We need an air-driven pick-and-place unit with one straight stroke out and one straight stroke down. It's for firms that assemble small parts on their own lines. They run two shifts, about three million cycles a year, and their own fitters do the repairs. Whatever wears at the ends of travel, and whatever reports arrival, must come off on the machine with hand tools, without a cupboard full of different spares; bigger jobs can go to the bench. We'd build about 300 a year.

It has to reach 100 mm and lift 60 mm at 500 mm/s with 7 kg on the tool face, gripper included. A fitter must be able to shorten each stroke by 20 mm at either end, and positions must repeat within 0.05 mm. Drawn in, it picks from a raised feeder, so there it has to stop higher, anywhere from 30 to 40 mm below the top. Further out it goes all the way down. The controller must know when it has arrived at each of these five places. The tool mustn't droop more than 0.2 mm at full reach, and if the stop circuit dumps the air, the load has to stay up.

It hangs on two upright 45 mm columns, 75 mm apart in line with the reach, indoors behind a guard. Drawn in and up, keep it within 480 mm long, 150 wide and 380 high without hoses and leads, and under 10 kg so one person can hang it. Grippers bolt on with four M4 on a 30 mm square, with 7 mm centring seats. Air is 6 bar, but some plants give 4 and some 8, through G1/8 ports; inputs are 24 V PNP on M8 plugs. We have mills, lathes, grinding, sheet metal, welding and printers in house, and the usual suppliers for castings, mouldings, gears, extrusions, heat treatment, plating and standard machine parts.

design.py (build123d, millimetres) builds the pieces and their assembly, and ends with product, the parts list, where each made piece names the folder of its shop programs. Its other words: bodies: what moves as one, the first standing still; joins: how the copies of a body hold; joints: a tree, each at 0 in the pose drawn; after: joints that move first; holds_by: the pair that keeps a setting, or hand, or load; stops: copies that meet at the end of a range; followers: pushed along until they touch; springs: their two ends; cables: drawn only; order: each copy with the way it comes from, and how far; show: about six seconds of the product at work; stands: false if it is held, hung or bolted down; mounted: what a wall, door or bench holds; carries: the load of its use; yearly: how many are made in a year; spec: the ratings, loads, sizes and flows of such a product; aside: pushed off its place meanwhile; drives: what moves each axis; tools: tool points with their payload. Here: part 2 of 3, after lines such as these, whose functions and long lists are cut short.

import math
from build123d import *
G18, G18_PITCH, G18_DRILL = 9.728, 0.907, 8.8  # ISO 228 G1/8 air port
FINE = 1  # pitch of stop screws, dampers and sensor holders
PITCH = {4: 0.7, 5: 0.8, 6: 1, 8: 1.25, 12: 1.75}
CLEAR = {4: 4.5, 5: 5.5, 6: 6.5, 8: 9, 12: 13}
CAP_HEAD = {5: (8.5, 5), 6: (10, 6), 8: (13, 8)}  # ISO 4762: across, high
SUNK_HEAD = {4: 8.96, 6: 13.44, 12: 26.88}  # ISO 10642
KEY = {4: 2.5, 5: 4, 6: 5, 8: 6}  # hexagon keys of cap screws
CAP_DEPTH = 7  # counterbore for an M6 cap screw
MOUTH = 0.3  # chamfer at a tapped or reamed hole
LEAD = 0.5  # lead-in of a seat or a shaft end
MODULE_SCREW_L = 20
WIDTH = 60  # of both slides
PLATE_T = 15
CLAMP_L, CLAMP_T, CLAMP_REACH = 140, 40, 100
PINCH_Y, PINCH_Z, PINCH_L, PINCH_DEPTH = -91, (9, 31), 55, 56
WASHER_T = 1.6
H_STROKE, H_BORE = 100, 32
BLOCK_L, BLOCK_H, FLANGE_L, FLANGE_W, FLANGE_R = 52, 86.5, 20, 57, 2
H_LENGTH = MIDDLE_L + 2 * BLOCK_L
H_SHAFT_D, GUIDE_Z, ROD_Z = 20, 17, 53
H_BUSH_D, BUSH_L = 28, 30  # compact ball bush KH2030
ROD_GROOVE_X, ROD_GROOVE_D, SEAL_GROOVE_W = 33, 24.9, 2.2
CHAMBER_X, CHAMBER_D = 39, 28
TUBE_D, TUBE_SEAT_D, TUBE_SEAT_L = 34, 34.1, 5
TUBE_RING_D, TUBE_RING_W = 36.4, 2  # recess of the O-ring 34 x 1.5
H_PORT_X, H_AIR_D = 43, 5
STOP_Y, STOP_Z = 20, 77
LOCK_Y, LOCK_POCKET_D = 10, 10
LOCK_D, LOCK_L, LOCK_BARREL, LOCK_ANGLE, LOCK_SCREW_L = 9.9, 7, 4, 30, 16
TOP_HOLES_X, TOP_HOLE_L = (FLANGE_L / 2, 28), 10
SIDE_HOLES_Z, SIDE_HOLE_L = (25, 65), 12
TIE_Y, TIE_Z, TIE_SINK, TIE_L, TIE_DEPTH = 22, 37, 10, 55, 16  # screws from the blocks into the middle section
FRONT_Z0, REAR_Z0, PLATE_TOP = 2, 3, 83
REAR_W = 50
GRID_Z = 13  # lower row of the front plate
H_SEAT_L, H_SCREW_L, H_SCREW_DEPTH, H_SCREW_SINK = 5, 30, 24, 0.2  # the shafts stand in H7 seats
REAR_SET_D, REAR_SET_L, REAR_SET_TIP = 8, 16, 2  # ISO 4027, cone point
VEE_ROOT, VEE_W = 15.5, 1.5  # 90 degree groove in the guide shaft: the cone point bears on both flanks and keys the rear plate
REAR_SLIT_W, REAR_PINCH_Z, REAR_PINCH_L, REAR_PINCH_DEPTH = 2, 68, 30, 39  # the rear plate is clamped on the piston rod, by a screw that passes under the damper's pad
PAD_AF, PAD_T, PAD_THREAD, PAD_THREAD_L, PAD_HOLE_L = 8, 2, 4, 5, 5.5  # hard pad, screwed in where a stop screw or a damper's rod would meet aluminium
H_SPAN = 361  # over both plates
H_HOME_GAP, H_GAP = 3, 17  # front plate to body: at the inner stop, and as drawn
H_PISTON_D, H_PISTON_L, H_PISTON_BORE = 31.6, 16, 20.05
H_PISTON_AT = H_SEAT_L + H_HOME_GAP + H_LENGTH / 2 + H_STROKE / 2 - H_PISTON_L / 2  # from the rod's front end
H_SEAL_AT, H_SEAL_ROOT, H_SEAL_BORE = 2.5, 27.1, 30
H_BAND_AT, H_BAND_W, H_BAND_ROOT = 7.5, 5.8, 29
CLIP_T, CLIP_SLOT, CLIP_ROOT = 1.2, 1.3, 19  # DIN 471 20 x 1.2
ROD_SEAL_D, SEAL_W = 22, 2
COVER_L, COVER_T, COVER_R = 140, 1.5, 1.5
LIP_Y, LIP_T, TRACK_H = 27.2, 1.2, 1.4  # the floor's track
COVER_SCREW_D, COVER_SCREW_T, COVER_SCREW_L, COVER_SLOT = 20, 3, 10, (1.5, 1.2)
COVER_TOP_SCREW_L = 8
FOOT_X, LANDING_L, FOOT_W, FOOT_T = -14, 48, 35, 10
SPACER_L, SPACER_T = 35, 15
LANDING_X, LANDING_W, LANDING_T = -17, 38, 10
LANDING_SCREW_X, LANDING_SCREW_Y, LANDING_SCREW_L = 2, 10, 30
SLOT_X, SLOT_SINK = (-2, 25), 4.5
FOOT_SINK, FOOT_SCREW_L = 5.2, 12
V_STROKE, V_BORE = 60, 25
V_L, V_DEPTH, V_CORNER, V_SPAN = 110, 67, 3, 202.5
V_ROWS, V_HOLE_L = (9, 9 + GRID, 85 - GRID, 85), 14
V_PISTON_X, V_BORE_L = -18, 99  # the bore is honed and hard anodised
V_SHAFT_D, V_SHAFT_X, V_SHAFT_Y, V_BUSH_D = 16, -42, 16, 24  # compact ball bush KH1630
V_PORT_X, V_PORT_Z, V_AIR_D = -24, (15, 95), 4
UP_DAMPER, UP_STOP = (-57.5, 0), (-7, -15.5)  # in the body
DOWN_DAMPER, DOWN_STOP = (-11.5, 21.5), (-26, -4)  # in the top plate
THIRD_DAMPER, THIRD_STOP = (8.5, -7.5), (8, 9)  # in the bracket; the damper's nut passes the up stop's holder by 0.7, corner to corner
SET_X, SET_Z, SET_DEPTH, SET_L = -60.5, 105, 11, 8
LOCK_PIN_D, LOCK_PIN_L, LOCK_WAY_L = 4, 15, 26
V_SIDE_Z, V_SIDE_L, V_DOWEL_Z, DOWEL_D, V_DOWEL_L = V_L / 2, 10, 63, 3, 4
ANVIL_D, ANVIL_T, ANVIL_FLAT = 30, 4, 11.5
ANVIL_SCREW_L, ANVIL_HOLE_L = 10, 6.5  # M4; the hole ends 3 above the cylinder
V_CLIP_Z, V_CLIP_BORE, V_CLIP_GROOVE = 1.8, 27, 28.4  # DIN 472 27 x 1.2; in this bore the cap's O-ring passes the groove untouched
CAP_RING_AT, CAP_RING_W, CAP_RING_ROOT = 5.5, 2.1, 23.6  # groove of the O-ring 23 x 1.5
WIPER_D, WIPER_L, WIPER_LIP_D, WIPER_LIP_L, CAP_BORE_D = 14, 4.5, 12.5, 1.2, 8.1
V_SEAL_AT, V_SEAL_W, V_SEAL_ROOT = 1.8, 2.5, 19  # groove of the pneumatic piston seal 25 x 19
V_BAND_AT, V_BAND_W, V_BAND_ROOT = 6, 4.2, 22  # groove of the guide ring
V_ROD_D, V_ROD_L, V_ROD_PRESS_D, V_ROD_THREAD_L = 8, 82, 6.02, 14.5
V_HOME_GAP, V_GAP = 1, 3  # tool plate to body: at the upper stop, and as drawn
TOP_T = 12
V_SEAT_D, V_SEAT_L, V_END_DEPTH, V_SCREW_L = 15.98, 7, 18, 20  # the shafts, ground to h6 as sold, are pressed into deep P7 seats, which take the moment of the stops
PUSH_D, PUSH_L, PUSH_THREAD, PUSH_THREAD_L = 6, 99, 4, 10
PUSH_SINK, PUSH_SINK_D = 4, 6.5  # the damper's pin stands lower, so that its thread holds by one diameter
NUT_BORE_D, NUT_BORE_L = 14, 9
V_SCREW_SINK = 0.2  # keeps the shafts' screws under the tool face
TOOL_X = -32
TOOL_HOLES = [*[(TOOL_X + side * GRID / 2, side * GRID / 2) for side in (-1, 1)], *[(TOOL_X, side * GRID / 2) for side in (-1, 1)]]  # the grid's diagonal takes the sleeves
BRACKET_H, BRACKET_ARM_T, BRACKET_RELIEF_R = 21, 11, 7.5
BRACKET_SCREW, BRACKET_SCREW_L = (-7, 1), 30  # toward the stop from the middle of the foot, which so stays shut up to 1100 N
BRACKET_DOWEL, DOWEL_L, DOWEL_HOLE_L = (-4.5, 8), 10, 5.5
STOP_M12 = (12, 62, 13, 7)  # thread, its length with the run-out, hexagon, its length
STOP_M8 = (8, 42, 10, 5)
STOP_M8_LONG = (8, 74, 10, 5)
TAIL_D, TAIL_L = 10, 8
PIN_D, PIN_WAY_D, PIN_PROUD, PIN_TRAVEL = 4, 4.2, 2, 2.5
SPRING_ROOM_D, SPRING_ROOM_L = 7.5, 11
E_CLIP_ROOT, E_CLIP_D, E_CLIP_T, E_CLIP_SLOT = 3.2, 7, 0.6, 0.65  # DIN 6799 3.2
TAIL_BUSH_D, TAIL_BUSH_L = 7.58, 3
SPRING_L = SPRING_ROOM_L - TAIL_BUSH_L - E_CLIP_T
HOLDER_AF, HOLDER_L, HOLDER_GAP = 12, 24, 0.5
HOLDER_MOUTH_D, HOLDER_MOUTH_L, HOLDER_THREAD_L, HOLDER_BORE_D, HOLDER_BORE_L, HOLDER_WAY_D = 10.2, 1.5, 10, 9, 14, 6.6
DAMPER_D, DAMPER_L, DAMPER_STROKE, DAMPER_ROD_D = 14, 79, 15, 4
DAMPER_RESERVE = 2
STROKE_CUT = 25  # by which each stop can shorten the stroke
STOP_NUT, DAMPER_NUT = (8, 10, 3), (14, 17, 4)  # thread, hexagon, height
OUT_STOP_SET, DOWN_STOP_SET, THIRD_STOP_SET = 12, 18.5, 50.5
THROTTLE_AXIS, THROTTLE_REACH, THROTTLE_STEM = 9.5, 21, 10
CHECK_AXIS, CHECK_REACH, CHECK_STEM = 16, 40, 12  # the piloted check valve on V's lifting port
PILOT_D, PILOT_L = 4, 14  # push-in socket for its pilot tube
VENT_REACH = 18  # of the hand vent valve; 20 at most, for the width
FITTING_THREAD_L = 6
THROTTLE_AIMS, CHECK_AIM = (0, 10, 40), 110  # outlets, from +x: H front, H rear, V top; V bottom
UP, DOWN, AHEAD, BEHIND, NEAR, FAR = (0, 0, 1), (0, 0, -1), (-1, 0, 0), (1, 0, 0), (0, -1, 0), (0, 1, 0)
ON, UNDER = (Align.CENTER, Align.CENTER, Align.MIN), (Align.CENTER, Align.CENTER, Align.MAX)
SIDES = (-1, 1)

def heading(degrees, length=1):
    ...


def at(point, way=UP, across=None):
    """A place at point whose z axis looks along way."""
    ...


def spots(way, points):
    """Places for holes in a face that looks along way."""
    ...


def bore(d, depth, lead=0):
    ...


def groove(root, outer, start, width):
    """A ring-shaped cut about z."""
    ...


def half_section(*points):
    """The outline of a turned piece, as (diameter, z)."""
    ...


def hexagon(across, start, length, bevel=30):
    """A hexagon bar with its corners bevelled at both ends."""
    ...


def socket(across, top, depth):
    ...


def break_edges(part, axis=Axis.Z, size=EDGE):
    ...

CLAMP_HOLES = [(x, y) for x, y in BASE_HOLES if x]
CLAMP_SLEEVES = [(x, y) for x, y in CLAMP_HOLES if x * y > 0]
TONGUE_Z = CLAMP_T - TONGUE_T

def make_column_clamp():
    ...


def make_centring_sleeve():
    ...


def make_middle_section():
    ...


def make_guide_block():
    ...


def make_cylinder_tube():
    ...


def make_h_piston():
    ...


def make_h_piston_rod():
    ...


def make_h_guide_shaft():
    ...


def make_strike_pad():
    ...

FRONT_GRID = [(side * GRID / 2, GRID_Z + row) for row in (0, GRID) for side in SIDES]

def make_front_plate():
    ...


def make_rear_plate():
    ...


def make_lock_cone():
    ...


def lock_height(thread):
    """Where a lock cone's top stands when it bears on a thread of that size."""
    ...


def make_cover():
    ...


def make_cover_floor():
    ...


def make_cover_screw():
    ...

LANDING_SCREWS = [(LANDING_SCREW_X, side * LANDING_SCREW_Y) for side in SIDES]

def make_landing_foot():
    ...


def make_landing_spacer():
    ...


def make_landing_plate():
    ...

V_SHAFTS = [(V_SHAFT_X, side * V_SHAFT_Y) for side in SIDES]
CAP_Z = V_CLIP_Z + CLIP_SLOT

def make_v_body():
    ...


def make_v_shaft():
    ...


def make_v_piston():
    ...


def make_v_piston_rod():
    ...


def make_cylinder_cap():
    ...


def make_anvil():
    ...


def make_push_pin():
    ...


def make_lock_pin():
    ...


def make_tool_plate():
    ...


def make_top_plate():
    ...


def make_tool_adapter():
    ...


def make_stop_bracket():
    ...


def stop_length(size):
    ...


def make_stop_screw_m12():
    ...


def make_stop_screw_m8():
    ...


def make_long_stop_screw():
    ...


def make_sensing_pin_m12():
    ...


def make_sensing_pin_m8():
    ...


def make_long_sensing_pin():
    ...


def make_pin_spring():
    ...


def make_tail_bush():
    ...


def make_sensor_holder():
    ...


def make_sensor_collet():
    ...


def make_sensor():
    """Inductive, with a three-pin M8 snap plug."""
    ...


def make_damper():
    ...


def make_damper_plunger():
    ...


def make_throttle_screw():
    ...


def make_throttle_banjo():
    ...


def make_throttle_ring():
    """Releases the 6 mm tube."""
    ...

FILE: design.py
def make_check_valve_screw():
    """The spigot on its head takes the pilot tube; poppet and pilot piston stay undrawn."""
    with BuildPart() as screw:
        revolve(half_section((5, -FITTING_THREAD_L), (G18 - 1, -FITTING_THREAD_L), (G18, 0.5 - FITTING_THREAD_L), (G18, 0), (16, 0), (16, 6), (CHECK_STEM, 6), (CHECK_STEM, 35), (17, 35), (17, 38), (15, 39.5), (10, 39.5), (10, 41), (7.5, 42), (7.5, 49), (5.5, 49), (5.5, 43), (0, 43), (0, 19), (5, 19)), Axis.Z)
        add(hexagon(20, 26, 10))
        with spots(UP, [(0, 0, 49)]):
            bore(PILOT_D, PILOT_L)
        with spots(BEHIND, [(CHECK_STEM / 2, 0, CHECK_AXIS)]):
            bore(5, CHECK_STEM / 2)
    return screw.part


def make_check_valve_banjo():
    with BuildPart() as banjo:
        with Locations(at((0, 0, CHECK_AXIS), BEHIND)):
            add(Solid.revolve(half_section((0, 0), (19, 0), (19, CHECK_REACH - 1), (17, CHECK_REACH), (12, CHECK_REACH), (12, CHECK_REACH + 1), (15, CHECK_REACH + 1), (15, CHECK_REACH + 3), (0, CHECK_REACH + 3)).face(), 360, Axis.Z))
            with Locations((0, 0, CHECK_REACH)):
                with PolarLocations(9.5, 12, 15):  # flutes
                    Box(1.2, 1.6, 18, align=UNDER, mode=Mode.SUBTRACT)
        with Locations((0, 0, CHECK_AXIS)):
            Cylinder(10, 20)
        with spots(BEHIND, [(CHECK_REACH + 3, 0, CHECK_AXIS)]):
            bore(8, 18, 1)
            bore(5, CHECK_REACH + 3)
        Cylinder(CHECK_STEM / 2, 30, align=ON, mode=Mode.SUBTRACT)
    return banjo.part


def make_port_plug():
    with BuildPart() as plug:
        Cylinder(6.5, 1.5, align=ON)
        Cylinder(G18 / 2, FITTING_THREAD_L, align=UNDER)
        break_edges(plug, size=LEAD)
        socket(4, 1.5, 4)
    return plug.part


def make_vent_valve():
    """Its knurled screw lets the air out by hand; the seat inside stays undrawn."""
    with BuildPart() as valve:
        revolve(half_section((0, -FITTING_THREAD_L), (G18 - 1, -FITTING_THREAD_L), (G18, 0.5 - FITTING_THREAD_L), (G18, 0), (13, 0), (13, 1.5), (9, 1.5), (9, 11), (12, 11), (12, VENT_REACH), (0, VENT_REACH)), Axis.Z)
        add(hexagon(13, 1.5, 5))
    return valve.part


def ball_bush(shaft_d, outer):
    with BuildPart() as bush:
        Cylinder(outer / 2, BUSH_L, align=ON)
        break_edges(bush, size=LEAD)
        Hole(shaft_d / 2 + 0.02)
        for z in (0, BUSH_L - 0.5):  # the wipers lie a little inside the shell
            groove(shaft_d, outer - 3, z, 0.5)
    return bush.part


def make_h_ball_bush():
    return ball_bush(H_SHAFT_D, H_BUSH_D)


def make_v_ball_bush():
    return ball_bush(V_SHAFT_D, V_BUSH_D)


def plain_ring(inner, outer, length):
    with BuildPart() as part:
        Cylinder(outer / 2, length, align=ON)
        Hole(inner / 2)
    return part.part


def make_rod_seal():
    return plain_ring(H_SHAFT_D, ROD_SEAL_D, SEAL_W)


def make_h_piston_seal():
    return plain_ring(H_SEAL_BORE, H_BORE, SEAL_W)


def guide_band(root, cylinder, width):
    with BuildPart() as band:
        add(plain_ring(root, cylinder - 0.05, width - 0.2))
        Box(cylinder, 1, width, align=(Align.MIN, Align.CENTER, Align.MIN), mode=Mode.SUBTRACT)
    return band.part


def make_guide_ring():
    return guide_band(H_BAND_ROOT, H_BORE, H_BAND_W)


def make_v_guide_ring():
    return guide_band(V_BAND_ROOT, V_BORE, V_BAND_W)


def make_v_piston_seal():
    """Double-acting, with a springy waist; it is drawn as it is before fitting."""
    root, out, half = V_SEAL_ROOT - 0.2, V_BORE + 0.6, V_SEAL_W / 2 - 0.1
    flank = [(root, half - 0.3), (root + 0.6, half), (root + 2, half), (root + 3, half / 2), (root + 4, half), (out - 1.2, half), (out, 0.4)]
    with BuildPart() as seal:
        revolve(half_section(*flank, *[(d, -z) for d, z in reversed(flank)]), Axis.Z)
    return seal.part


def make_wiper():
    """A sealing lip toward +z and a wiping lip toward -z; both lips are drawn as they are before fitting."""
    d, out, top = V_ROD_D, WIPER_D, WIPER_L - 0.4
    with BuildPart() as wiper:
        revolve(half_section((d + 0.5, 0.6), (d - 0.3, -1), (d + 1.2, -1), (d + 2.6, 0), (out, 0), (out, 2.2), (out + 0.6, top - 0.4), (out - 1, top), (d + 3, 2.2), (d + 1, top), (d - 0.6, top - 0.4), (d + 0.5, 1.8)), Axis.Z)
    return wiper.part


def o_ring(inner, cord):
    with BuildPart() as seal:
        Torus((inner + cord) / 2, cord / 2)
    return seal.part


def make_shaft_circlip():
    inner, lug, back, gap = CLIP_ROOT / 2, 4, 2.6, 3.6
    across = (gap + lug) / 2
    with BuildPart() as clip:
        with BuildSketch():
            with Locations((0, 0.2 * back)):
                Circle(inner + 0.8 * back)
            with Locations(*[(side * across, -0.6 * inner) for side in SIDES]):
                Rectangle(lug, inner + lug, align=(Align.CENTER, Align.MAX))
            Circle(inner + lug, mode=Mode.INTERSECT)
            Circle(inner, mode=Mode.SUBTRACT)
            Rectangle(gap, inner + 2 * lug, align=(Align.CENTER, Align.MAX), mode=Mode.SUBTRACT)
            with Locations(*[(side * across, -math.sqrt((inner + lug / 2) ** 2 - across**2)) for side in SIDES]):
                Circle(1, mode=Mode.SUBTRACT)
        extrude(amount=CLIP_T)
    return clip.part


def make_bore_circlip():
    outer, lug, back, gap = V_CLIP_GROOVE / 2, 4.7, 2.9, 5.3
    eyes = [(side * (gap / 2 + 2), -math.sqrt((outer - lug + 2) ** 2 - (gap / 2 + 2) ** 2)) for side in SIDES]
    with BuildPart() as clip:
        with BuildSketch():
            Circle(outer)
            with Locations((0, -0.2 * back)):
                Circle(outer - 0.8 * back, mode=Mode.SUBTRACT)
            with Locations(*eyes):
                Circle(2.1)
                Circle(1, mode=Mode.SUBTRACT)
            Rectangle(gap, 2 * outer, align=(Align.CENTER, Align.MAX), mode=Mode.SUBTRACT)
        extrude(amount=CLIP_T)
    return clip.part


def make_e_clip():
    with BuildPart() as clip:
        with BuildSketch():
            Circle(E_CLIP_D / 2)
            Circle(E_CLIP_ROOT / 2, mode=Mode.SUBTRACT)
            Rectangle(E_CLIP_D, 2.7, align=(Align.MIN, Align.CENTER), mode=Mode.SUBTRACT)
        extrude(amount=E_CLIP_T)
    return clip.part


def cap_screw(size, length):
    across, high = CAP_HEAD[size]
    with BuildPart() as screw:
        Cylinder(across / 2, high, align=ON)
        Cylinder(size / 2, length, align=UNDER)
        break_edges(screw, size=size / 10)
        socket(KEY[size], high, high * 0.55)
    return screw.part


def sunk_screw(size, length):
    with BuildPart() as screw:
        Cone(size / 2, SUNK_HEAD[size] / 2, (SUNK_HEAD[size] - size) / 2, align=UNDER)
        Cylinder(size / 2, length, align=UNDER)
        chamfer(screw.edges().group_by(Axis.Z)[0], size / 10)
        socket({4: 2.5, 6: 4, 12: 8}[size], 0, size * 0.44)
    return screw.part


def set_screw(size, length, cone=0.6):
    with BuildPart() as screw:
        Cylinder(size / 2, length, align=UNDER)
        chamfer(screw.edges().group_by(Axis.Z)[0], cone)
        socket(size / 2, 0, size * 0.6)
    return screw.part


def make_button_screw():
    with BuildPart() as screw:
        with BuildSketch(Plane.XZ):
            with BuildLine():
                Polyline((1.9, 2.75), (0, 2.75), (0, -COVER_TOP_SCREW_L), (1.9, -COVER_TOP_SCREW_L), (2.5, 0.6 - COVER_TOP_SCREW_L), (2.5, 0), (4.75, 0), (4.75, 0.4))
                RadiusArc((4.75, 0.4), (1.9, 2.75), -5)
            make_face()
        revolve(axis=Axis.Z)
        socket(3, 2.75, 2)
    return screw.part


def nut(thread, across, high):
    with BuildPart() as part:
        add(hexagon(across, 0, high))
        Hole(thread / 2)
    return part.part


def make_rod_nut():
    with BuildPart() as part:
        add(hexagon(8, 0, 4.7))
        with Locations((0, 0, 4.7)):
            Cone(3.75, 3.2, 1.5, align=ON)
        Hole(2.5)
    return part.part


def make_dowel():
    with BuildPart() as dowel:
        Cylinder(DOWEL_D / 2, DOWEL_L, align=ON)
        break_edges(dowel, size=MOUTH)
    return dowel.part


# ---------------------------------------------------------------- places
H = Pos(0, 0, CLAMP_T)
BLOCKS = [H, H * Pos(H_LENGTH, 0, 0) * Rot(0, 0, 180)]
CLAMP = Pos(H_LENGTH / 2, 0, 0)
FRONT_X = -H_GAP - PLATE_T
REAR_X = FRONT_X + H_SPAN - PLATE_T
ROD = H * at((-H_GAP - H_SEAT_L, 0, ROD_Z), BEHIND)
H_PISTON = ROD * Pos(0, 0, H_PISTON_AT)
COVER = H * Pos(H_LENGTH - FLANGE_L, 0, 0)
FOOT = H * Pos(0, 0, BLOCK_H)
V = H * Pos(FRONT_X, 0, GRID_Z - V_ROWS[0])
TOOL = V * Pos(0, 0, -V_GAP - PLATE_T)
ADAPTER = TOOL * Pos(0, 0, -PLATE_T)
TOP = TOOL * Pos(0, 0, V_SPAN - TOP_T)
BRACKET = TOP * Pos(0, 0, TOP_T)
ARM = BRACKET * Pos(0, 0, BRACKET_H - BRACKET_ARM_T)
V_ROD = V * Pos(V_PISTON_X, 0, -V_GAP)
CAP = V * Pos(V_PISTON_X, 0, CAP_Z)
UP_STOP_Z = PUSH_L - V_HOME_GAP
PADS = [  # for the in stop and damper, the out stop and damper, the down damper, and the third damper in the full down stroke
    *[H * at((-H_GAP, side * STOP_Y, STOP_Z), BEHIND) for side in SIDES],
    *[H * at((REAR_X, -side * STOP_Y, STOP_Z), AHEAD) for side in SIDES],
    V * Pos(*DOWN_DAMPER, V_L),
    H * Pos(FRONT_X + THIRD_DAMPER[0], THIRD_DAMPER[1], PLATE_TOP),
]
REAR_SET_Y = -(VEE_ROOT + REAR_SET_TIP - VEE_W) / 2 - REAR_SET_L
LOCKS = [block * Pos(FLANGE_L / 2, side * LOCK_Y, lock_height(thread)) for block in BLOCKS for side, thread in zip(SIDES, (STOP_M12[0], DAMPER_D))]
SET_PIN_Y = -math.sqrt((DAMPER_D / 2) ** 2 - (UP_DAMPER[0] - SET_X - LOCK_PIN_D / 2 + 0.1) ** 2)

# The five ends of travel: H in, H out, V up, V down, and V's third position.
ENDS = ("in", "out", "up", "down", "third")
STOP_SIZES = (STOP_M12, STOP_M12, STOP_M8, STOP_M8, STOP_M8_LONG)
STOPS = [
    *[block * at((PAD_T - gap, -STOP_Y, STOP_Z), BEHIND, FAR) for block, gap in zip(BLOCKS, (H_HOME_GAP, OUT_STOP_SET))],
    V * Pos(*UP_STOP, UP_STOP_Z),
    TOP * Pos(*DOWN_STOP, -DOWN_STOP_SET),
    ARM * Pos(*THIRD_STOP, -THIRD_STOP_SET),
]
TAILS = [place * Pos(0, 0, stop_length(size)) for place, size in zip(STOPS, STOP_SIZES)]
DAMPERS = [
    *[block * at((PAD_T + DAMPER_RESERVE - gap, STOP_Y, STOP_Z), BEHIND, FAR) for block, gap in zip(BLOCKS, (H_HOME_GAP, OUT_STOP_SET))],
    V * Pos(*UP_DAMPER, UP_STOP_Z - PUSH_SINK + DAMPER_RESERVE),
    TOP * Pos(*DOWN_DAMPER, PAD_T + DAMPER_RESERVE - DOWN_STOP_SET - ANVIL_T),
    ARM * Pos(*THIRD_DAMPER, DAMPER_RESERVE - THIRD_STOP_SET),
]
PRESSED = (0, 0, DAMPER_STROKE - DAMPER_RESERVE - (V_GAP - V_HOME_GAP), 0, 0)  # each plunger, as drawn
THROTTLES = [
    *[H * at((x, 0, BLOCK_H), UP, (*heading(aim), 0)) for x, aim in zip((H_PORT_X, H_LENGTH - H_PORT_X), THROTTLE_AIMS)],
    V * Pos(V_PORT_X, -WIDTH / 2, V_PORT_Z[1]) * Rot(90, 0, THROTTLE_AIMS[2]),
]
CHECK_VALVE = V * Pos(V_PORT_X, -WIDTH / 2, V_PORT_Z[0]) * Rot(90, 0, CHECK_AIM)
PINCHES = [CLAMP * at((side * CLAMP_L / 2, PINCH_Y, z), (side, 0, 0)) for side in SIDES for z in PINCH_Z]

if __name__ == "__main__":
    block, sleeve, cone, tie = make_guide_block(), make_centring_sleeve(), make_lock_cone(), cap_screw(6, TIE_L)
    h_bush, v_bush, v_shaft, push_pin, rod_seal, circlip = make_h_ball_bush(), make_v_ball_bush(), make_v_shaft(), make_push_pin(), make_rod_seal(), make_shaft_circlip()
    m6_20, m12, m4, m6_sunk = cap_screw(6, MODULE_SCREW_L), sunk_screw(12, H_SCREW_L), sunk_screw(4, LOCK_SCREW_L), sunk_screw(6, V_SCREW_L)
    pinch, washer, pad = cap_screw(8, PINCH_L), plain_ring(8.4, 16, WASHER_T), make_strike_pad()
    foot_screw, landing_screw, cover_screw = cap_screw(5, FOOT_SCREW_L), cap_screw(5, LANDING_SCREW_L), make_cover_screw()
    tube_ring, rod_ring, plug = o_ring(TUBE_D, 1.5), o_ring(ROD_SEAL_D, 1.8), make_port_plug()
    stop_m12, stop_m8, pin_m12, pin_m8 = make_stop_screw_m12(), make_stop_screw_m8(), make_sensing_pin_m12(), make_sensing_pin_m8()
    e_clip, spring, tail_bush, collet, holder, sensor = make_e_clip(), make_pin_spring(), make_tail_bush(), make_sensor_collet(), make_sensor_holder(), make_sensor()
    damper, plunger, stop_nut, damper_nut = make_damper(), make_damper_plunger(), nut(*STOP_NUT), nut(*DAMPER_NUT)
    throttle_screw, banjo, release = make_throttle_screw(), make_throttle_banjo(), make_throttle_ring()
    assembly = Compound(children=[
        CLAMP * make_column_clamp(),  # Column clamp-1
        *[place * washer for place in PINCHES],  # Pinch washer
        *[place * Pos(0, 0, WASHER_T) * pinch for place in PINCHES],  # Pinch screw
        *[CLAMP * at((x, y, TONGUE_Z + CAP_DEPTH), DOWN) * m6_20 for x, y in CLAMP_HOLES],  # Base screw
        *[CLAMP * Pos(x, y, CLAMP_T) * sleeve for x, y in CLAMP_SLEEVES],  # Centring sleeve
        H * Pos(BLOCK_L, 0, 0) * make_middle_section(),  # Middle section-1
        *[place * block for place in BLOCKS],  # Guide block
        *[place * at((BLOCK_L, side * TIE_Y, TIE_Z), BEHIND) * sleeve for place in BLOCKS for side in SIDES],  # Centring sleeve
        *[place * at((TIE_SINK, side * TIE_Y, TIE_Z), AHEAD) * tie for place in BLOCKS for side in SIDES],  # Block screw
        *[place * at((0, 0, z), BEHIND) * h_bush for place in BLOCKS for z in (GUIDE_Z, ROD_Z)],  # H ball bush
        *[place * at((ROD_GROOVE_X + (SEAL_GROOVE_W - SEAL_W) / 2, 0, ROD_Z), BEHIND) * rod_seal for place in BLOCKS],  # Rod seal
        *[place * at((ROD_GROOVE_X + SEAL_GROOVE_W / 2, 0, ROD_Z), BEHIND) * rod_ring for place in BLOCKS],  # Rod seal O-ring
        *[place * at((BLOCK_L - TUBE_RING_W / 2, 0, ROD_Z), BEHIND) * tube_ring for place in BLOCKS],  # Tube O-ring
        H * at((BLOCK_L - TUBE_SEAT_L, 0, ROD_Z), BEHIND) * make_cylinder_tube(),  # Cylinder tube-1
        *[place * cone for place in LOCKS],  # Lock cone
        *[place * m4 for place in LOCKS],  # Lock screw
        COVER * make_cover(),  # Cover-1
        COVER * Pos(0, 0, LIP_T) * make_cover_floor(),  # Cover floor-1
        *[COVER * at((FLANGE_L / 2, side * WIDTH / 2, SIDE_HOLES_Z[0]), (0, side, 0), BEHIND) * cover_screw for side in SIDES],  # Cover screw
        COVER * Pos(FLANGE_L / 2, 0, BLOCK_H + COVER_T) * make_button_screw(),  # Cover top screw-1
        FOOT * make_landing_foot(),  # Landing foot-1
        *[FOOT * Pos(x, 0, FOOT_T - FOOT_SINK) * foot_screw for x in TOP_HOLES_X],  # Foot screw
        FOOT * Pos(0, 0, FOOT_T) * make_landing_spacer(),  # Landing spacer-1
        FOOT * Pos(0, 0, FOOT_T + SPACER_T) * make_landing_plate(),  # Landing plate-1
        *[FOOT * Pos(x, y, FOOT_T + SPACER_T + LANDING_T - SLOT_SINK) * landing_screw for x, y in LANDING_SCREWS],  # Landing screw
        ROD * make_h_piston_rod(),  # H piston rod-1
        H * at((-H_GAP - H_SEAT_L, 0, GUIDE_Z), BEHIND) * make_h_guide_shaft(),  # H guide shaft-1
        H_PISTON * make_h_piston(),  # H piston-1
        *[H_PISTON * Pos(0, 0, z) * circlip for z in (-CLIP_T, H_PISTON_L)],  # Piston circlip
        H_PISTON * Pos(0, 0, H_PISTON_L / 2) * o_ring(18, 1),  # Piston bore O-ring-1
        H_PISTON * Pos(0, 0, H_SEAL_AT + SEAL_GROOVE_W / 2) * o_ring(26.5, 1.8),  # Piston seal O-ring-1
        H_PISTON * Pos(0, 0, H_SEAL_AT + (SEAL_GROOVE_W - SEAL_W) / 2) * make_h_piston_seal(),  # H piston seal-1
        H_PISTON * Pos(0, 0, H_BAND_AT + 0.1) * make_guide_ring(),  # Guide ring-1
        H * Pos(FRONT_X, 0, 0) * make_front_plate(),  # Front plate-1
        H * Pos(REAR_X, 0, 0) * make_rear_plate(),  # Rear plate-1
        *[place * pad for place in PADS],  # Strike pad
        *[H * at((FRONT_X + H_SCREW_SINK, 0, z), AHEAD) * m12 for z in (GUIDE_Z, ROD_Z)],  # H shaft screw
        H * at((REAR_X + PLATE_T / 2, CAP_DEPTH - REAR_W / 2, REAR_PINCH_Z), NEAR) * cap_screw(6, REAR_PINCH_L),  # Rod clamp screw-1
        H * at((REAR_X + PLATE_T / 2, REAR_SET_Y, GUIDE_Z), NEAR) * set_screw(REAR_SET_D, REAR_SET_L, (REAR_SET_D - REAR_SET_TIP) / 2),  # Shaft set screw-1
        *[H * at((FRONT_X, y, z), BEHIND) * sleeve for y, z in FRONT_GRID[::3]],  # Centring sleeve
        *[H * at((-H_GAP - CAP_DEPTH, y, z), BEHIND) * m6_20 for y, z in FRONT_GRID],  # Module screw
        V * make_v_body(),  # V body-1
        *[V * Pos(x, y, z) * v_bush for z in (0, V_L - BUSH_L) for x, y in V_SHAFTS],  # V ball bush
        V * at((V_PISTON_X, 0, V_L), UP, (UP_STOP[0] - V_PISTON_X, UP_STOP[1], 0)) * make_anvil(),  # Anvil-1
        V * Pos(V_PISTON_X, 0, V_L + ANVIL_T) * sunk_screw(4, ANVIL_SCREW_L),  # Anvil screw-1
        CAP * make_cylinder_cap(),  # Cylinder cap-1
        CAP * Pos(0, 0, WIPER_LIP_L) * make_wiper(),  # Wiper seal-1
        CAP * Pos(0, 0, CAP_RING_AT + CAP_RING_W / 2) * o_ring(23, 1.5),  # Cap O-ring-1
        CAP * Pos(0, 0, -CLIP_T) * make_bore_circlip(),  # Cap circlip-1
        V * at((SET_X, SET_PIN_Y, SET_Z), NEAR) * make_lock_pin(),  # Lock pin-1
        V * at((SET_X, SET_PIN_Y - LOCK_PIN_L - SET_L, SET_Z), NEAR) * set_screw(5, SET_L),  # Damper set screw-1
        V * at((V_PORT_X, WIDTH / 2, V_PORT_Z[1]), FAR) * plug,  # Port plug-1
        V * at((V_PORT_X, WIDTH / 2, V_PORT_Z[0]), FAR) * make_vent_valve(),  # Vent valve-1
        V_ROD * make_v_piston_rod(),  # V piston rod-1
        V_ROD * Pos(0, 0, V_ROD_L) * make_v_piston(),  # V piston-1
        V_ROD * Pos(0, 0, V_ROD_L + V_SEAL_AT + V_SEAL_W / 2) * make_v_piston_seal(),  # V piston seal-1
        V_ROD * Pos(0, 0, V_ROD_L + V_BAND_AT + 0.1) * make_v_guide_ring(),  # V guide ring-1
        TOOL * make_tool_plate(),  # Tool plate-1
        TOOL * at((V_PISTON_X, 0, NUT_BORE_L), DOWN) * plain_ring(5.3, 10, 1),  # Rod washer-1
        TOOL * at((V_PISTON_X, 0, NUT_BORE_L - 1), DOWN) * make_rod_nut(),  # Rod nut-1
        *[TOOL * Pos(*place, PLATE_T - sink) * push_pin for place, sink in ((UP_STOP, 0), (UP_DAMPER, PUSH_SINK))],  # Push pin
        *[TOOL * Pos(x, y, PLATE_T - V_SEAT_L) * v_shaft for x, y in V_SHAFTS],  # V shaft
        *[TOOL * at((x, y, V_SCREW_SINK), DOWN) * m6_sunk for x, y in V_SHAFTS],  # Tool plate screw
        ADAPTER * make_tool_adapter(),  # Tool adapter-1
        *[TOOL * Pos(x, y, 0) * sleeve for x, y in TOOL_HOLES[:2]],  # Centring sleeve
        *[ADAPTER * at((x, y, CAP_DEPTH), DOWN) * m6_20 for x, y in TOOL_HOLES],  # Module screw
        TOP * make_top_plate(),  # Top plate-1
        *[TOP * Pos(x, y, TOP_T) * m6_sunk for x, y in V_SHAFTS],  # Top plate screw
        BRACKET * make_stop_bracket(),  # Stop bracket-1
        BRACKET * Pos(*BRACKET_SCREW, BRACKET_H) * sunk_screw(6, BRACKET_SCREW_L),  # Bracket screw-1
        BRACKET * Pos(*BRACKET_DOWEL, -DOWEL_L / 2) * make_dowel(),  # Bracket dowel-1
        *[place * stop_m12 for place in STOPS[:2]],  # Stop screw M12
        *[place * stop_m8 for place in STOPS[2:4]],  # Stop screw M8
        STOPS[4] * make_long_stop_screw(),  # Long stop screw-1
        *[place * pin_m12 for place in STOPS[:2]],  # Sensing pin M12
        *[place * pin_m8 for place in STOPS[2:4]],  # Sensing pin M8
        STOPS[4] * make_long_sensing_pin(),  # Long sensing pin-1
        *[place * Pos(0, 0, -SPRING_ROOM_L) * e_clip for place in TAILS],  # Pin clip
        *[place * Pos(0, 0, -TAIL_BUSH_L - SPRING_L) * spring for place in TAILS],  # Pin spring
        *[place * tail_bush for place in TAILS],  # Tail bush
        *[place * collet for place in TAILS],  # Sensor collet
        *[place * Pos(0, 0, HOLDER_GAP - TAIL_L) * holder for place in TAILS],  # Sensor holder
        *[place * sensor for place in TAILS],  # Sensor
        *[place * stop_nut for place in (V * Pos(*UP_STOP, V_L), TOP * Pos(*DOWN_STOP, TOP_T), BRACKET * Pos(*THIRD_STOP, BRACKET_H))],  # Stop nut
        *[place * damper for place in DAMPERS],  # Damper
        *[place * Pos(0, 0, pressed) * plunger for place, pressed in zip(DAMPERS, PRESSED)],  # Damper plunger
        *[place * damper_nut for place in (TOP * Pos(*DOWN_DAMPER, TOP_T), BRACKET * Pos(*THIRD_DAMPER, BRACKET_H))],  # Damper nut
        *[place * throttle_screw for place in THROTTLES],  # Throttle screw
        *[place * banjo for place in THROTTLES],  # Throttle banjo
        *[place * at((THROTTLE_REACH, 0, THROTTLE_AXIS), BEHIND) * release for place in THROTTLES],  # Throttle ring
        CHECK_VALVE * make_check_valve_screw(),  # Check valve screw-1
        CHECK_VALVE * make_check_valve_banjo(),  # Check valve banjo-1
    ])


# ---------------------------------------------------------------- the product
def point(place, x=0, y=0, z=0):
    return [round(v, 3) for v in (place * Pos(x, y, z)).position]


def way(place, x=0, y=0, z=1):
    return [round(b - a, 3) for a, b in zip(point(place), point(place, x, y, z))]


def copies(name, *numbers):
    return [f"{name}-{number}" for number in numbers]


def made(name, material, finish, **more):
    return {name: {"folder": name.lower().replace(" ", "_"), "material": material, "finish": finish, **more}}


def bought(name, sold_as, material, finish, grams, **more):
    return {name: {"bought": sold_as, "material": material, "finish": finish, "grams": grams, **more}}


def thread(male, d, pitch, start, end):
    return {"male": male, "d": d, "pitch": pitch, "from": [0, 0, start], "to": [0, 0, end]}


def stop_threads(size):
    return [thread(True, size[0], FINE, 0, size[1]), thread(True, TAIL_D, FINE, size[1] + size[3], stop_length(size))]


def put(names, side=None, travel=0):
    return {"put": [names] if isinstance(names, str) else names, **({"from": list(side), "travel": travel} if side else {})}


def group(name, *steps):
    return {"group": name, "steps": list(steps)}


STOP_NAMES = [*copies("Stop screw M12", 1, 2), *copies("Stop screw M8", 1, 2), "Long stop screw-1"]
PIN_NAMES = [*copies("Sensing pin M12", 1, 2), *copies("Sensing pin M8", 1, 2), "Long sensing pin-1"]
CARRIERS = ("frame", "frame", "carriage", "ram", "ram")
SCREWS = {f"{end} {kind}": (CARRIERS[k], places[k]) for k, end in enumerate(ENDS) for kind, places in (("stop", STOPS), ("damper", DAMPERS))}
CONE_LOCKS = {
    "in stop": ["Lock cone-1", STOP_NAMES[0]], "in damper": ["Lock cone-2", "Damper-1"],
    "out stop": ["Lock cone-3", STOP_NAMES[1]], "out damper": ["Lock cone-4", "Damper-2"],
}
NUT_LOCKS = {
    "up stop": ["Stop nut-1", "V body-1"], "down stop": ["Stop nut-2", "Top plate-1"], "third stop": ["Stop nut-3", "Stop bracket-1"],
    "down damper": ["Damper nut-1", "Top plate-1"], "third damper": ["Damper nut-2", "Stop bracket-1"],
}
SETTING_LOCKS = {**CONE_LOCKS, **NUT_LOCKS, "up damper": ["Lock pin-1", "Damper-3"]}
STRIKERS = (copies("Strike pad", 1, 2), copies("Strike pad", 3, 4), copies("Push pin", 1, 2), ("Anvil-1", "Strike pad-5"), ("Landing plate-1", "Landing plate-1", "Strike pad-6"))  # of each stop and its damper

REACH_RANGE = [H_HOME_GAP - H_GAP, H_HOME_GAP - H_GAP + H_STROKE]
LIFT_RANGE = [V_HOME_GAP - V_GAP, V_HOME_GAP - V_GAP + V_STROKE]
REACH_SET = REAR_X - H_LENGTH - OUT_STOP_SET
LIFT_SET = V_SPAN - TOP_T - PLATE_T - V_GAP - V_L - ANVIL_T - DOWN_STOP_SET
LIFT_THIRD = point(STOPS[4])[2] - point(FOOT, z=FOOT_T + SPACER_T + LANDING_T)[2]
THIRD_TURNS = 20
# Turns back from each screw's present setting to its setting for the full stroke; from there it goes in by STROKE_CUT.
TURNS = {f"{end} {kind}": turns for end, turns in zip(ENDS, (0, REACH_RANGE[1] - REACH_SET, 0, LIFT_RANGE[1] - LIFT_SET, THIRD_TURNS)) for kind in ("stop", "damper")}
MID_STROKE = {"reach": sum(REACH_RANGE) / 2 + 10, "lift": sum(LIFT_RANGE) / 2}  # where the slides stand while a stop is set
LANDING_RANGE = [SLOT_X[0] - LANDING_SCREW_X - (CLEAR[5] - 5) / 2, SLOT_X[1] - LANDING_SCREW_X + (CLEAR[5] - 5) / 2]


def stop_parts(k):
    return [STOP_NAMES[k], *[f"{name}-{k + 1}" for name in ("Pin spring", "Tail bush", "Sensor collet", "Sensor holder", "Sensor")]]


def damper_parts(k):
    return [f"Damper-{k + 1}", f"Damper plunger-{k + 1}"]


def throttle_parts(number):
    return [f"Throttle {part}-{number}" for part in ("screw", "banjo", "ring")]


def stop_group(k, *nut_name):
    back, front = way(STOPS[k]), way(STOPS[k], z=-1)
    return group(
        f"{ENDS[k]} stop unit",
        put(STOP_NAMES[k]),
        group(f"{ENDS[k]} pin unit", put(PIN_NAMES[k]), put(f"Pin clip-{k + 1}", way(STOPS[k], -1, 0, 0), 8)),
        put(f"@{ENDS[k]} pin unit", back, 100),
        *[put(f"{name}-{k + 1}", back, 40) for name in ("Pin spring", "Tail bush", "Sensor collet", "Sensor holder", "Sensor")],
        *[put(name, front, 80) for name in nut_name],
    )


def block_steps(k):
    inward, outward = way(BLOCKS[k], 1, 0, 0), way(BLOCKS[k], -1, 0, 0)
    return [
        put(f"Guide block-{k + 1}"),
        put(f"Rod seal O-ring-{k + 1}", inward, 25),
        put(f"Rod seal-{k + 1}", inward, 25),
        put(copies("H ball bush", 2 * k + 1, 2 * k + 2), outward, 35),
        put([f"Tube O-ring-{k + 1}", *copies("Centring sleeve", 2 * k + 3, 2 * k + 4)], inward, 10),
        stop_group(k),
        put(f"@{ENDS[k]} stop unit", inward, 70),
        put(damper_parts(k), inward, 80),
        put(copies("Lock cone", 2 * k + 1, 2 * k + 2), UP, 15),
        put(copies("Lock screw", 2 * k + 1, 2 * k + 2), UP, 25),
    ]


def fitted(steps):
    """The copies that these steps put together."""
    return [name for step in steps for name in (fitted(step["steps"]) if "group" in step else step["put"]) if not name.startswith("@")]


# Each block comes on from its own end of the piston rod, so that no rod seal crosses the piston's grooves.
BLOCK_UNITS = [
    group(
        "front block unit",
        *block_steps(0),
        put("Landing foot-1", UP, 10),
        put(copies("Foot screw", 1, 2), UP, 20),
        put("Landing spacer-1", UP, 10),
        put("Landing plate-1", UP, 10),
        put(copies("Landing screw", 1, 2), UP, 40),
    ),
    group("rear block unit", *block_steps(1)),
]
RUN_OUT_H = {name: [REACH_SET - DAMPER_STROKE, 0, 0] for name in (*fitted(BLOCK_UNITS), "Cylinder tube-1", "Middle section-1", *copies("Block screw", 1, 2, 3, 4))}  # H's body, with the slide run out nearly to its damper


def screw_joint(name, on, screw, turns, **more):
    place = SCREWS[screw][1]
    return {"name": name, "type": "screw", "on": on, "moves": name, "at": point(place), "axis": way(place), "pitch": FINE, "range": [360 * n for n in turns], "holds_by": SETTING_LOCKS[screw], **more}

def adjuster(name):
    """A stop screw or damper, with its lock nut if it has one."""
    inward = STROKE_CUT - TURNS[name]
    after = dict(MID_STROKE) if name.startswith(("in", "up")) else {}
    nuts = []
    if name in NUT_LOCKS:
        after[f"{name} nut"] = 360 * inward
        nuts.append(screw_joint(f"{name} nut", name, name, (0, inward)))
    return [screw_joint(name, SCREWS[name][0], name, (-inward, TURNS[name]), **({"after": after} if after else {})), *nuts]


def backed_out(*names):
    return {name: 360 * TURNS[name] for name in names}


ALUMINIUM, SHAFTING, BLACK, RED = "aluminium 6061-T6", "hardened shaft steel", "#1b1b1e anodised aluminium", "#c4161f anodised aluminium"
STOP_STEEL, PIN_STEEL, ROD_STEEL = "case-hardening steel 16MnCr5", "stainless steel 420", "stainless steel 304"
# With 7 kg at 500 mm/s and 8 bar a damper takes up to 7.2 J in its 13 mm.
DAMPER_NAME = "hydraulic shock absorber M14x1, 15 mm stroke, 20 J, spring return"
THROTTLE_NAME = "one-way flow control valve, banjo G1/8, 6 mm tube, exhaust"
CHECK_VALVE_NAME = "pilot-operated check valve, banjo G1/8, 8 mm tube, 4 mm pilot tube, 1 to 10 bar"
PORT_THREAD = [thread(True, G18, G18_PITCH, 0, -FITTING_THREAD_L)]
# From each hose socket to the room that it fills.
AIR_WAYS = [
    *[(point(throttle, THROTTLE_REACH - 6, 0, THROTTLE_AXIS), point(block, H_PORT_X, 0, ROD_Z + (H_SHAFT_D + CHAMBER_D) / 4)) for throttle, block in zip(THROTTLES, BLOCKS)],
    (point(THROTTLES[2], THROTTLE_REACH - 6, 0, THROTTLE_AXIS), point(V, V_PORT_X, 0, V_BORE_L - 2)),
    (point(CHECK_VALVE, CHECK_REACH - 6, 0, CHECK_AXIS), point(V, V_PORT_X - 2, 0, V_PORT_Z[0])),
]

product = {
    "name": "Pneumatic two-axis pick-and-place unit, 100 x 60 mm",
    "yearly": 300,
    "pieces": {
        **made("Column clamp", ALUMINIUM, "aluminium"),
        **made("Centring sleeve", "stainless steel 303", "stainless steel"),
        **made("Middle section", "aluminium 6063-T6", RED),
        **made("Guide block", ALUMINIUM, BLACK),
        **made("Cylinder tube", "stainless steel 304", "stainless steel"),
        **made("H piston", ALUMINIUM, "aluminium"),
        **made("H piston rod", SHAFTING, "ground steel"),
        **made("H guide shaft", SHAFTING, "ground steel"),
        **made("Front plate", ALUMINIUM, BLACK),
        **made("Rear plate", ALUMINIUM, BLACK),
        **made("Strike pad", "steel C45", "blackened steel", threads=[thread(True, PAD_THREAD, PITCH[PAD_THREAD], 0, -PAD_THREAD_L)]),
        **made("Lock cone", "brass C360", "nickel"),
        **made("Cover", "aluminium 6063-T6", RED),
        **made("Cover floor", "acetal (POM)", "black plastic", flexible=True),
        **made("Cover screw", "stainless steel 303", "stainless steel", threads=[thread(True, 6, PITCH[6], 0, -COVER_SCREW_L)]),
        **made("Landing foot", ALUMINIUM, BLACK),
        **made("Landing spacer", ALUMINIUM, BLACK),
        **made("Landing plate", "steel C45", "blackened steel"),
        **made("V body", ALUMINIUM, RED),
        **made("V shaft", SHAFTING, "ground steel"),
        **made("V piston", ALUMINIUM, "aluminium"),
        **made("V piston rod", ROD_STEEL, "stainless steel", set=True),
        **made("Cylinder cap", "brass C360", "brass"),
        **made("Anvil", "steel C45", "blackened steel"),
        **made("Push pin", "steel C45", "blackened steel", threads=[thread(True, PUSH_THREAD, PITCH[PUSH_THREAD], 0, -PUSH_THREAD_L)]),
        **made("Lock pin", "brass C360", "brass"),
        **made("Tool plate", ALUMINIUM, BLACK),
        **made("Top plate", ALUMINIUM, BLACK),
        **made("Tool adapter", ALUMINIUM, "aluminium"),
        **made("Stop bracket", ALUMINIUM, BLACK),
        **made("Stop screw M12", STOP_STEEL, "nickel", threads=stop_threads(STOP_M12)),
        **made("Stop screw M8", STOP_STEEL, "nickel", threads=stop_threads(STOP_M8)),
        **made("Long stop screw", STOP_STEEL, "nickel", threads=stop_threads(STOP_M8_LONG)),
        **made("Sensing pin M12", PIN_STEEL, "stainless steel"),
        **made("Sensing pin M8", PIN_STEEL, "stainless steel"),
        **made("Long sensing pin", PIN_STEEL, "stainless steel"),
        **made("Pin spring", "spring steel", "spring steel"),
        **made("Tail bush", "acetal (POM)", "white plastic"),
        **made("Sensor collet", "acetal (POM)", "white plastic", flexible=True),
        **made("Sensor holder", "brass C360", "nickel", threads=[thread(False, TAIL_D, FINE, HOLDER_MOUTH_L, HOLDER_THREAD_L)]),
        **bought("Sensor", "inductive proximity sensor 6.5 x 44, PNP NO, 10-30 V DC 200 mA, 1.5 mm, M8 plug", "stainless steel 303", "stainless steel", 7),
        **bought("Damper", DAMPER_NAME, "steel", "blackened steel", 62, threads=[thread(True, DAMPER_D, FINE, 0, DAMPER_L - 10)]),
        **bought("Damper plunger", DAMPER_NAME, "steel", "chrome", 5),
        **bought("Throttle screw", THROTTLE_NAME, "brass", "nickel", 16, threads=PORT_THREAD),
        **bought("Throttle banjo", THROTTLE_NAME, "PBT", "black plastic", 4),
        **bought("Throttle ring", THROTTLE_NAME, "brass", "nickel", 1),
        **bought("Check valve screw", CHECK_VALVE_NAME, "brass", "nickel", 45, threads=PORT_THREAD),
        **bought("Check valve banjo", CHECK_VALVE_NAME, "PBT", "black plastic", 12),
        **bought("Port plug", "blanking plug G1/8 with sealing ring, low head", "brass", "nickel", 5, threads=PORT_THREAD),
        **bought("Vent valve", "hand vent valve G1/8 with knurled screw and sealing ring, 10 bar, at most 20 mm high", "brass", "nickel", 20, threads=PORT_THREAD),
        **bought("H ball bush", "linear ball bush KH2030, 20 x 28 x 30, sealed, 1170 N", "bearing steel", "blackened steel", 33),
        **bought("V ball bush", "linear ball bush KH1630, 16 x 24 x 30, sealed, 890 N", "bearing steel", "blackened steel", 28),
        **bought("Rod seal", "polyurethane rod glide ring 20 x 22 x 2", "TPU", "black rubber", 0.2),
        **bought("H piston seal", "polyurethane piston glide ring 32 x 30 x 2", "TPU", "black rubber", 0.2),
        **bought("Guide ring", "slit piston guide ring 32 x 29 x 5.6", "acetal (POM)", "white plastic", 1, flexible=True),
        **bought("V guide ring", "slit piston guide ring 25 x 22 x 4", "acetal (POM)", "white plastic", 0.6, flexible=True),
        **bought("V piston seal", "double-acting pneumatic piston seal 25 x 19 x 2.3", "rubber NBR", "black rubber", 0.5),
        **bought("Shaft set screw", f"set screw with cone point ISO 4027 M{REAR_SET_D}x{REAR_SET_L}, 45H", "steel", "blackened steel", 4, threads=[thread(True, REAR_SET_D, PITCH[REAR_SET_D], 0, (REAR_SET_D - REAR_SET_TIP) / 2 - REAR_SET_L)]),
        **bought("Wiper seal", "pneumatic rod seal with wiper 8 x 14 x 4", "rubber NBR", "black rubber", 0.5),
        **bought("Piston circlip", "shaft circlip DIN 471 20 x 1.2, groove 19 x 1.3", "spring steel", "blackened spring steel", 1.3, flexible=True),
        **bought("Cap circlip", "bore circlip DIN 472 27 x 1.2, groove 28.4 x 1.3", "spring steel", "blackened spring steel", 1.6, flexible=True),
        **bought("Stop nut", "thin nut M8x1, hexagon 10, 3 thick", "steel", "nickel", 0.8, threads=[thread(False, STOP_NUT[0], FINE, 0, STOP_NUT[2])]),
        **bought("Damper nut", "thin nut M14x1, hexagon 17, 4 thick", "steel", "nickel", 3, threads=[thread(False, DAMPER_D, FINE, 0, DAMPER_NUT[2])]),
        **{name: {"bought": standard, "finish": "black rubber" if "ORING" in standard else "zinc steel"} for name, standard in {
            "Pinch washer": "ISO7089 M8", "Pinch screw": f"ISO4762 M8x{PINCH_L}", "Base screw": f"ISO4762 M6x{MODULE_SCREW_L}", "Block screw": f"ISO4762 M6x{TIE_L}",
            "Module screw": f"ISO4762 M6x{MODULE_SCREW_L}", "Foot screw": f"ISO4762 M5x{FOOT_SCREW_L}", "Landing screw": f"ISO4762 M5x{LANDING_SCREW_L}",
            "Lock screw": f"ISO10642 M4x{LOCK_SCREW_L}", "Anvil screw": f"ISO10642 M4x{ANVIL_SCREW_L}", "H shaft screw": f"ISO10642 M12x{H_SCREW_L}", "Top plate screw": f"ISO10642 M6x{V_SCREW_L}",
            "Bracket screw": f"ISO10642 M6x{BRACKET_SCREW_L}", "Cover top screw": f"ISO7380 M5x{COVER_TOP_SCREW_L}", "Tool plate screw": f"ISO10642 M6x{V_SCREW_L}",
            "Rod clamp screw": f"ISO4762 M6x{REAR_PINCH_L}", "Damper set screw": f"ISO4026 M5x{SET_L}", "Rod washer": "ISO7089 M5", "Rod nut": "ISO7040 M5", "Bracket dowel": f"ISO2338 {DOWEL_D}x{DOWEL_L}", "Pin clip": "DIN6799 3.2",
            "Rod seal O-ring": "ORING 22x1.8", "Tube O-ring": "ORING 34x1.5", "Piston bore O-ring": "ORING 18x1", "Piston seal O-ring": "ORING 26.5x1.8",
            "Cap O-ring": "ORING 23x1.5",
        }.items()},
    },
    "bodies": {
        "frame": ["Column clamp-1", "Middle section-1"],
        "carriage": [
            "H piston rod-1", "H guide shaft-1", "H piston-1", *copies("Piston circlip", 1, 2), "Piston bore O-ring-1", "Piston seal O-ring-1", "H piston seal-1", "Guide ring-1",
            "Front plate-1", "Rear plate-1", *copies("Strike pad", 1, 2, 3, 4, 5, 6), *copies("H shaft screw", 1, 2), "Rod clamp screw-1", "Shaft set screw-1", *copies("Centring sleeve", 7, 8), *copies("Module screw", 1, 2, 3, 4),
            "V body-1", *copies("V ball bush", 1, 2, 3, 4), "Anvil-1", "Anvil screw-1", "Cylinder cap-1", "Wiper seal-1", "Cap O-ring-1", "Cap circlip-1", "Lock pin-1", "Damper set screw-1",
            "Port plug-1", "Vent valve-1", *throttle_parts(3), "Check valve screw-1", "Check valve banjo-1",
        ],
        "ram": [
            "Tool plate-1", "V piston rod-1", "V piston-1", "V piston seal-1", "V guide ring-1", "Rod washer-1", "Rod nut-1", *copies("Push pin", 1, 2), *copies("V shaft", 1, 2),
            *copies("Tool plate screw", 1, 2), *copies("Module screw", 5, 6, 7, 8), "Tool adapter-1", *copies("Centring sleeve", 9, 10), "Top plate-1", *copies("Top plate screw", 1, 2),
            "Stop bracket-1", "Bracket screw-1", "Bracket dowel-1",
        ],
        "landing": ["Landing plate-1"],
        **{f"{end} stop": stop_parts(k) for k, end in enumerate(ENDS)},
        **{f"{end} damper": [f"Damper-{k + 1}"] for k, end in enumerate(ENDS)},
        **{f"{name} nut": [nut_name] for name, (nut_name, _) in NUT_LOCKS.items()},
        **{f"{end} pin": [PIN_NAMES[k], f"Pin clip-{k + 1}"] for k, end in enumerate(ENDS)},
        **{f"{end} plunger": [f"Damper plunger-{k + 1}"] for k, end in enumerate(ENDS)},
    },
    "joins": [
        *[[f"H ball bush-{n}", f"Guide block-{(n + 1) // 2}", "press"] for n in range(1, 5)],
        *[[f"V ball bush-{n}", "V body-1", "press"] for n in range(1, 5)],
        ["Rear plate-1", "H piston rod-1", "clamp"],
        ["V piston rod-1", "V piston-1", "press"],
        ["V piston rod-1", "V piston-1", "stake"],
        *[[shaft_name, plate, "press"] for shaft_name in copies("V shaft", 1, 2) for plate in ("Tool plate-1", "Top plate-1")],
        ["Bracket dowel-1", "Top plate-1", "press"],  # m6 as sold, drawn at its seat's size
        ["Cover floor-1", "Cover-1", "snap"],
        *[[f"Throttle ring-{n}", f"Throttle banjo-{n}", "press"] for n in (1, 2, 3)],
        *[[f"Tail bush-{k + 1}", stop, "press"] for k, stop in enumerate(STOP_NAMES)],  # the collet and holder also shut it in
        *[[f"Sensor collet-{n}", f"Sensor-{n}", "clamp"] for n in range(1, 6)],
        *[[f"Pin clip-{k + 1}", pin, "snap"] for k, pin in enumerate(PIN_NAMES)],
    ],
    "joints": [
        {"name": "reach", "type": "slide", "on": "frame", "moves": "carriage", "at": point(H, z=ROD_Z), "axis": AHEAD, "range": REACH_RANGE, "after": backed_out("out stop", "out damper")},
        {"name": "lift", "type": "slide", "on": "carriage", "moves": "ram", "at": point(V, V_PISTON_X), "axis": DOWN, "range": LIFT_RANGE, "after": {"reach": REACH_SET, **backed_out("down stop", "down damper")}},
        *[joint for name in SCREWS for joint in adjuster(name)],
        {"name": "landing", "type": "slide", "on": "frame", "moves": "landing", "at": point(FOOT, z=FOOT_T + SPACER_T), "axis": AHEAD, "range": LANDING_RANGE, "holds_by": ["Landing screw-1", "Landing plate-1"], "after": {"reach": MID_STROKE["reach"]}},
        *[{"name": f"{end} pin", "type": "slide", "on": f"{end} stop", "moves": f"{end} pin", "at": point(place), "axis": way(place), "range": [0, PIN_TRAVEL]} for end, place in zip(ENDS, STOPS)],
        *[{"name": f"{end} plunger", "type": "slide", "on": f"{end} damper", "moves": f"{end} plunger", "at": point(place), "axis": way(place), "range": [-pressed, DAMPER_STROKE - pressed]} for end, place, pressed in zip(ENDS, DAMPERS, PRESSED)],
    ],
    "stops": [
        *[{"joint": "reach", "at": end, "between": [STOP_NAMES[k], STRIKERS[k][0]]} for k, end in enumerate(REACH_RANGE)],
        *[{"joint": "lift", "at": end, "between": [STOP_NAMES[k], STRIKERS[k][0]]} for k, end in enumerate(LIFT_RANGE, 2)],
        *[{"joint": "landing", "at": end, "between": ["Landing screw-1", "Landing plate-1"]} for end in LANDING_RANGE],
    ],
    "followers": [
        *[{"joint": f"{end} pin", "between": [PIN_NAMES[k], STRIKERS[k][0]], "toward": -1} for k, end in enumerate(ENDS)],
        # Each plunger is pushed out by its damper's own spring, which isn't drawn
        *[{"joint": f"{end} plunger", "between": [f"Damper plunger-{k + 1}", *STRIKERS[k][1:]], "toward": -1} for k, end in enumerate(ENDS)],
    ],
    "springs": [{"copy": f"Pin spring-{k + 1}", "from": [f"{ENDS[k]} stop", point(tail, z=-TAIL_BUSH_L)], "to": [f"{ENDS[k]} pin", point(tail, z=-TAIL_BUSH_L - SPRING_L)]} for k, tail in enumerate(TAILS)],
    "drives": [
        {"joint": "reach", "by": ["Cylinder tube-1", "H piston-1"], "rated": 294, "peak": 392, "speed": 500},
        {"joint": "lift", "by": ["V body-1", "V piston-1"], "rated": 265, "peak": 353, "speed": 500},
    ],
    "tools": [{"on": "Tool adapter-1", "at": point(ADAPTER, TOOL_X), "payload_kg": 7}],
    # Air: 6 bar from the machine's two 5/2 valves, into the push-in sockets of throttles 1 and 2 (H), and of throttle 3 and the check valve (V).
    # The check valve's 4 mm pilot tube is teed from the hose of throttle 3, so that V's lifting side exhausts only while V is driven down;
    # a throttle in the check valve's own hose meters that stroke. With the air vented the valve shuts, and 1.9 bar under the piston hold ram and payload.
    # 24 V DC, 5 x 10 mA and up to 200 mA an output, from the machine's controller: sensors 1 to 5 (H in, H out, V up, V down, third position),
    # each to one input through its own M8 plug. The machine's stop circuit vents the valves. Hoses and leads are the machine builder's; the unit has none.
    "cables": [],
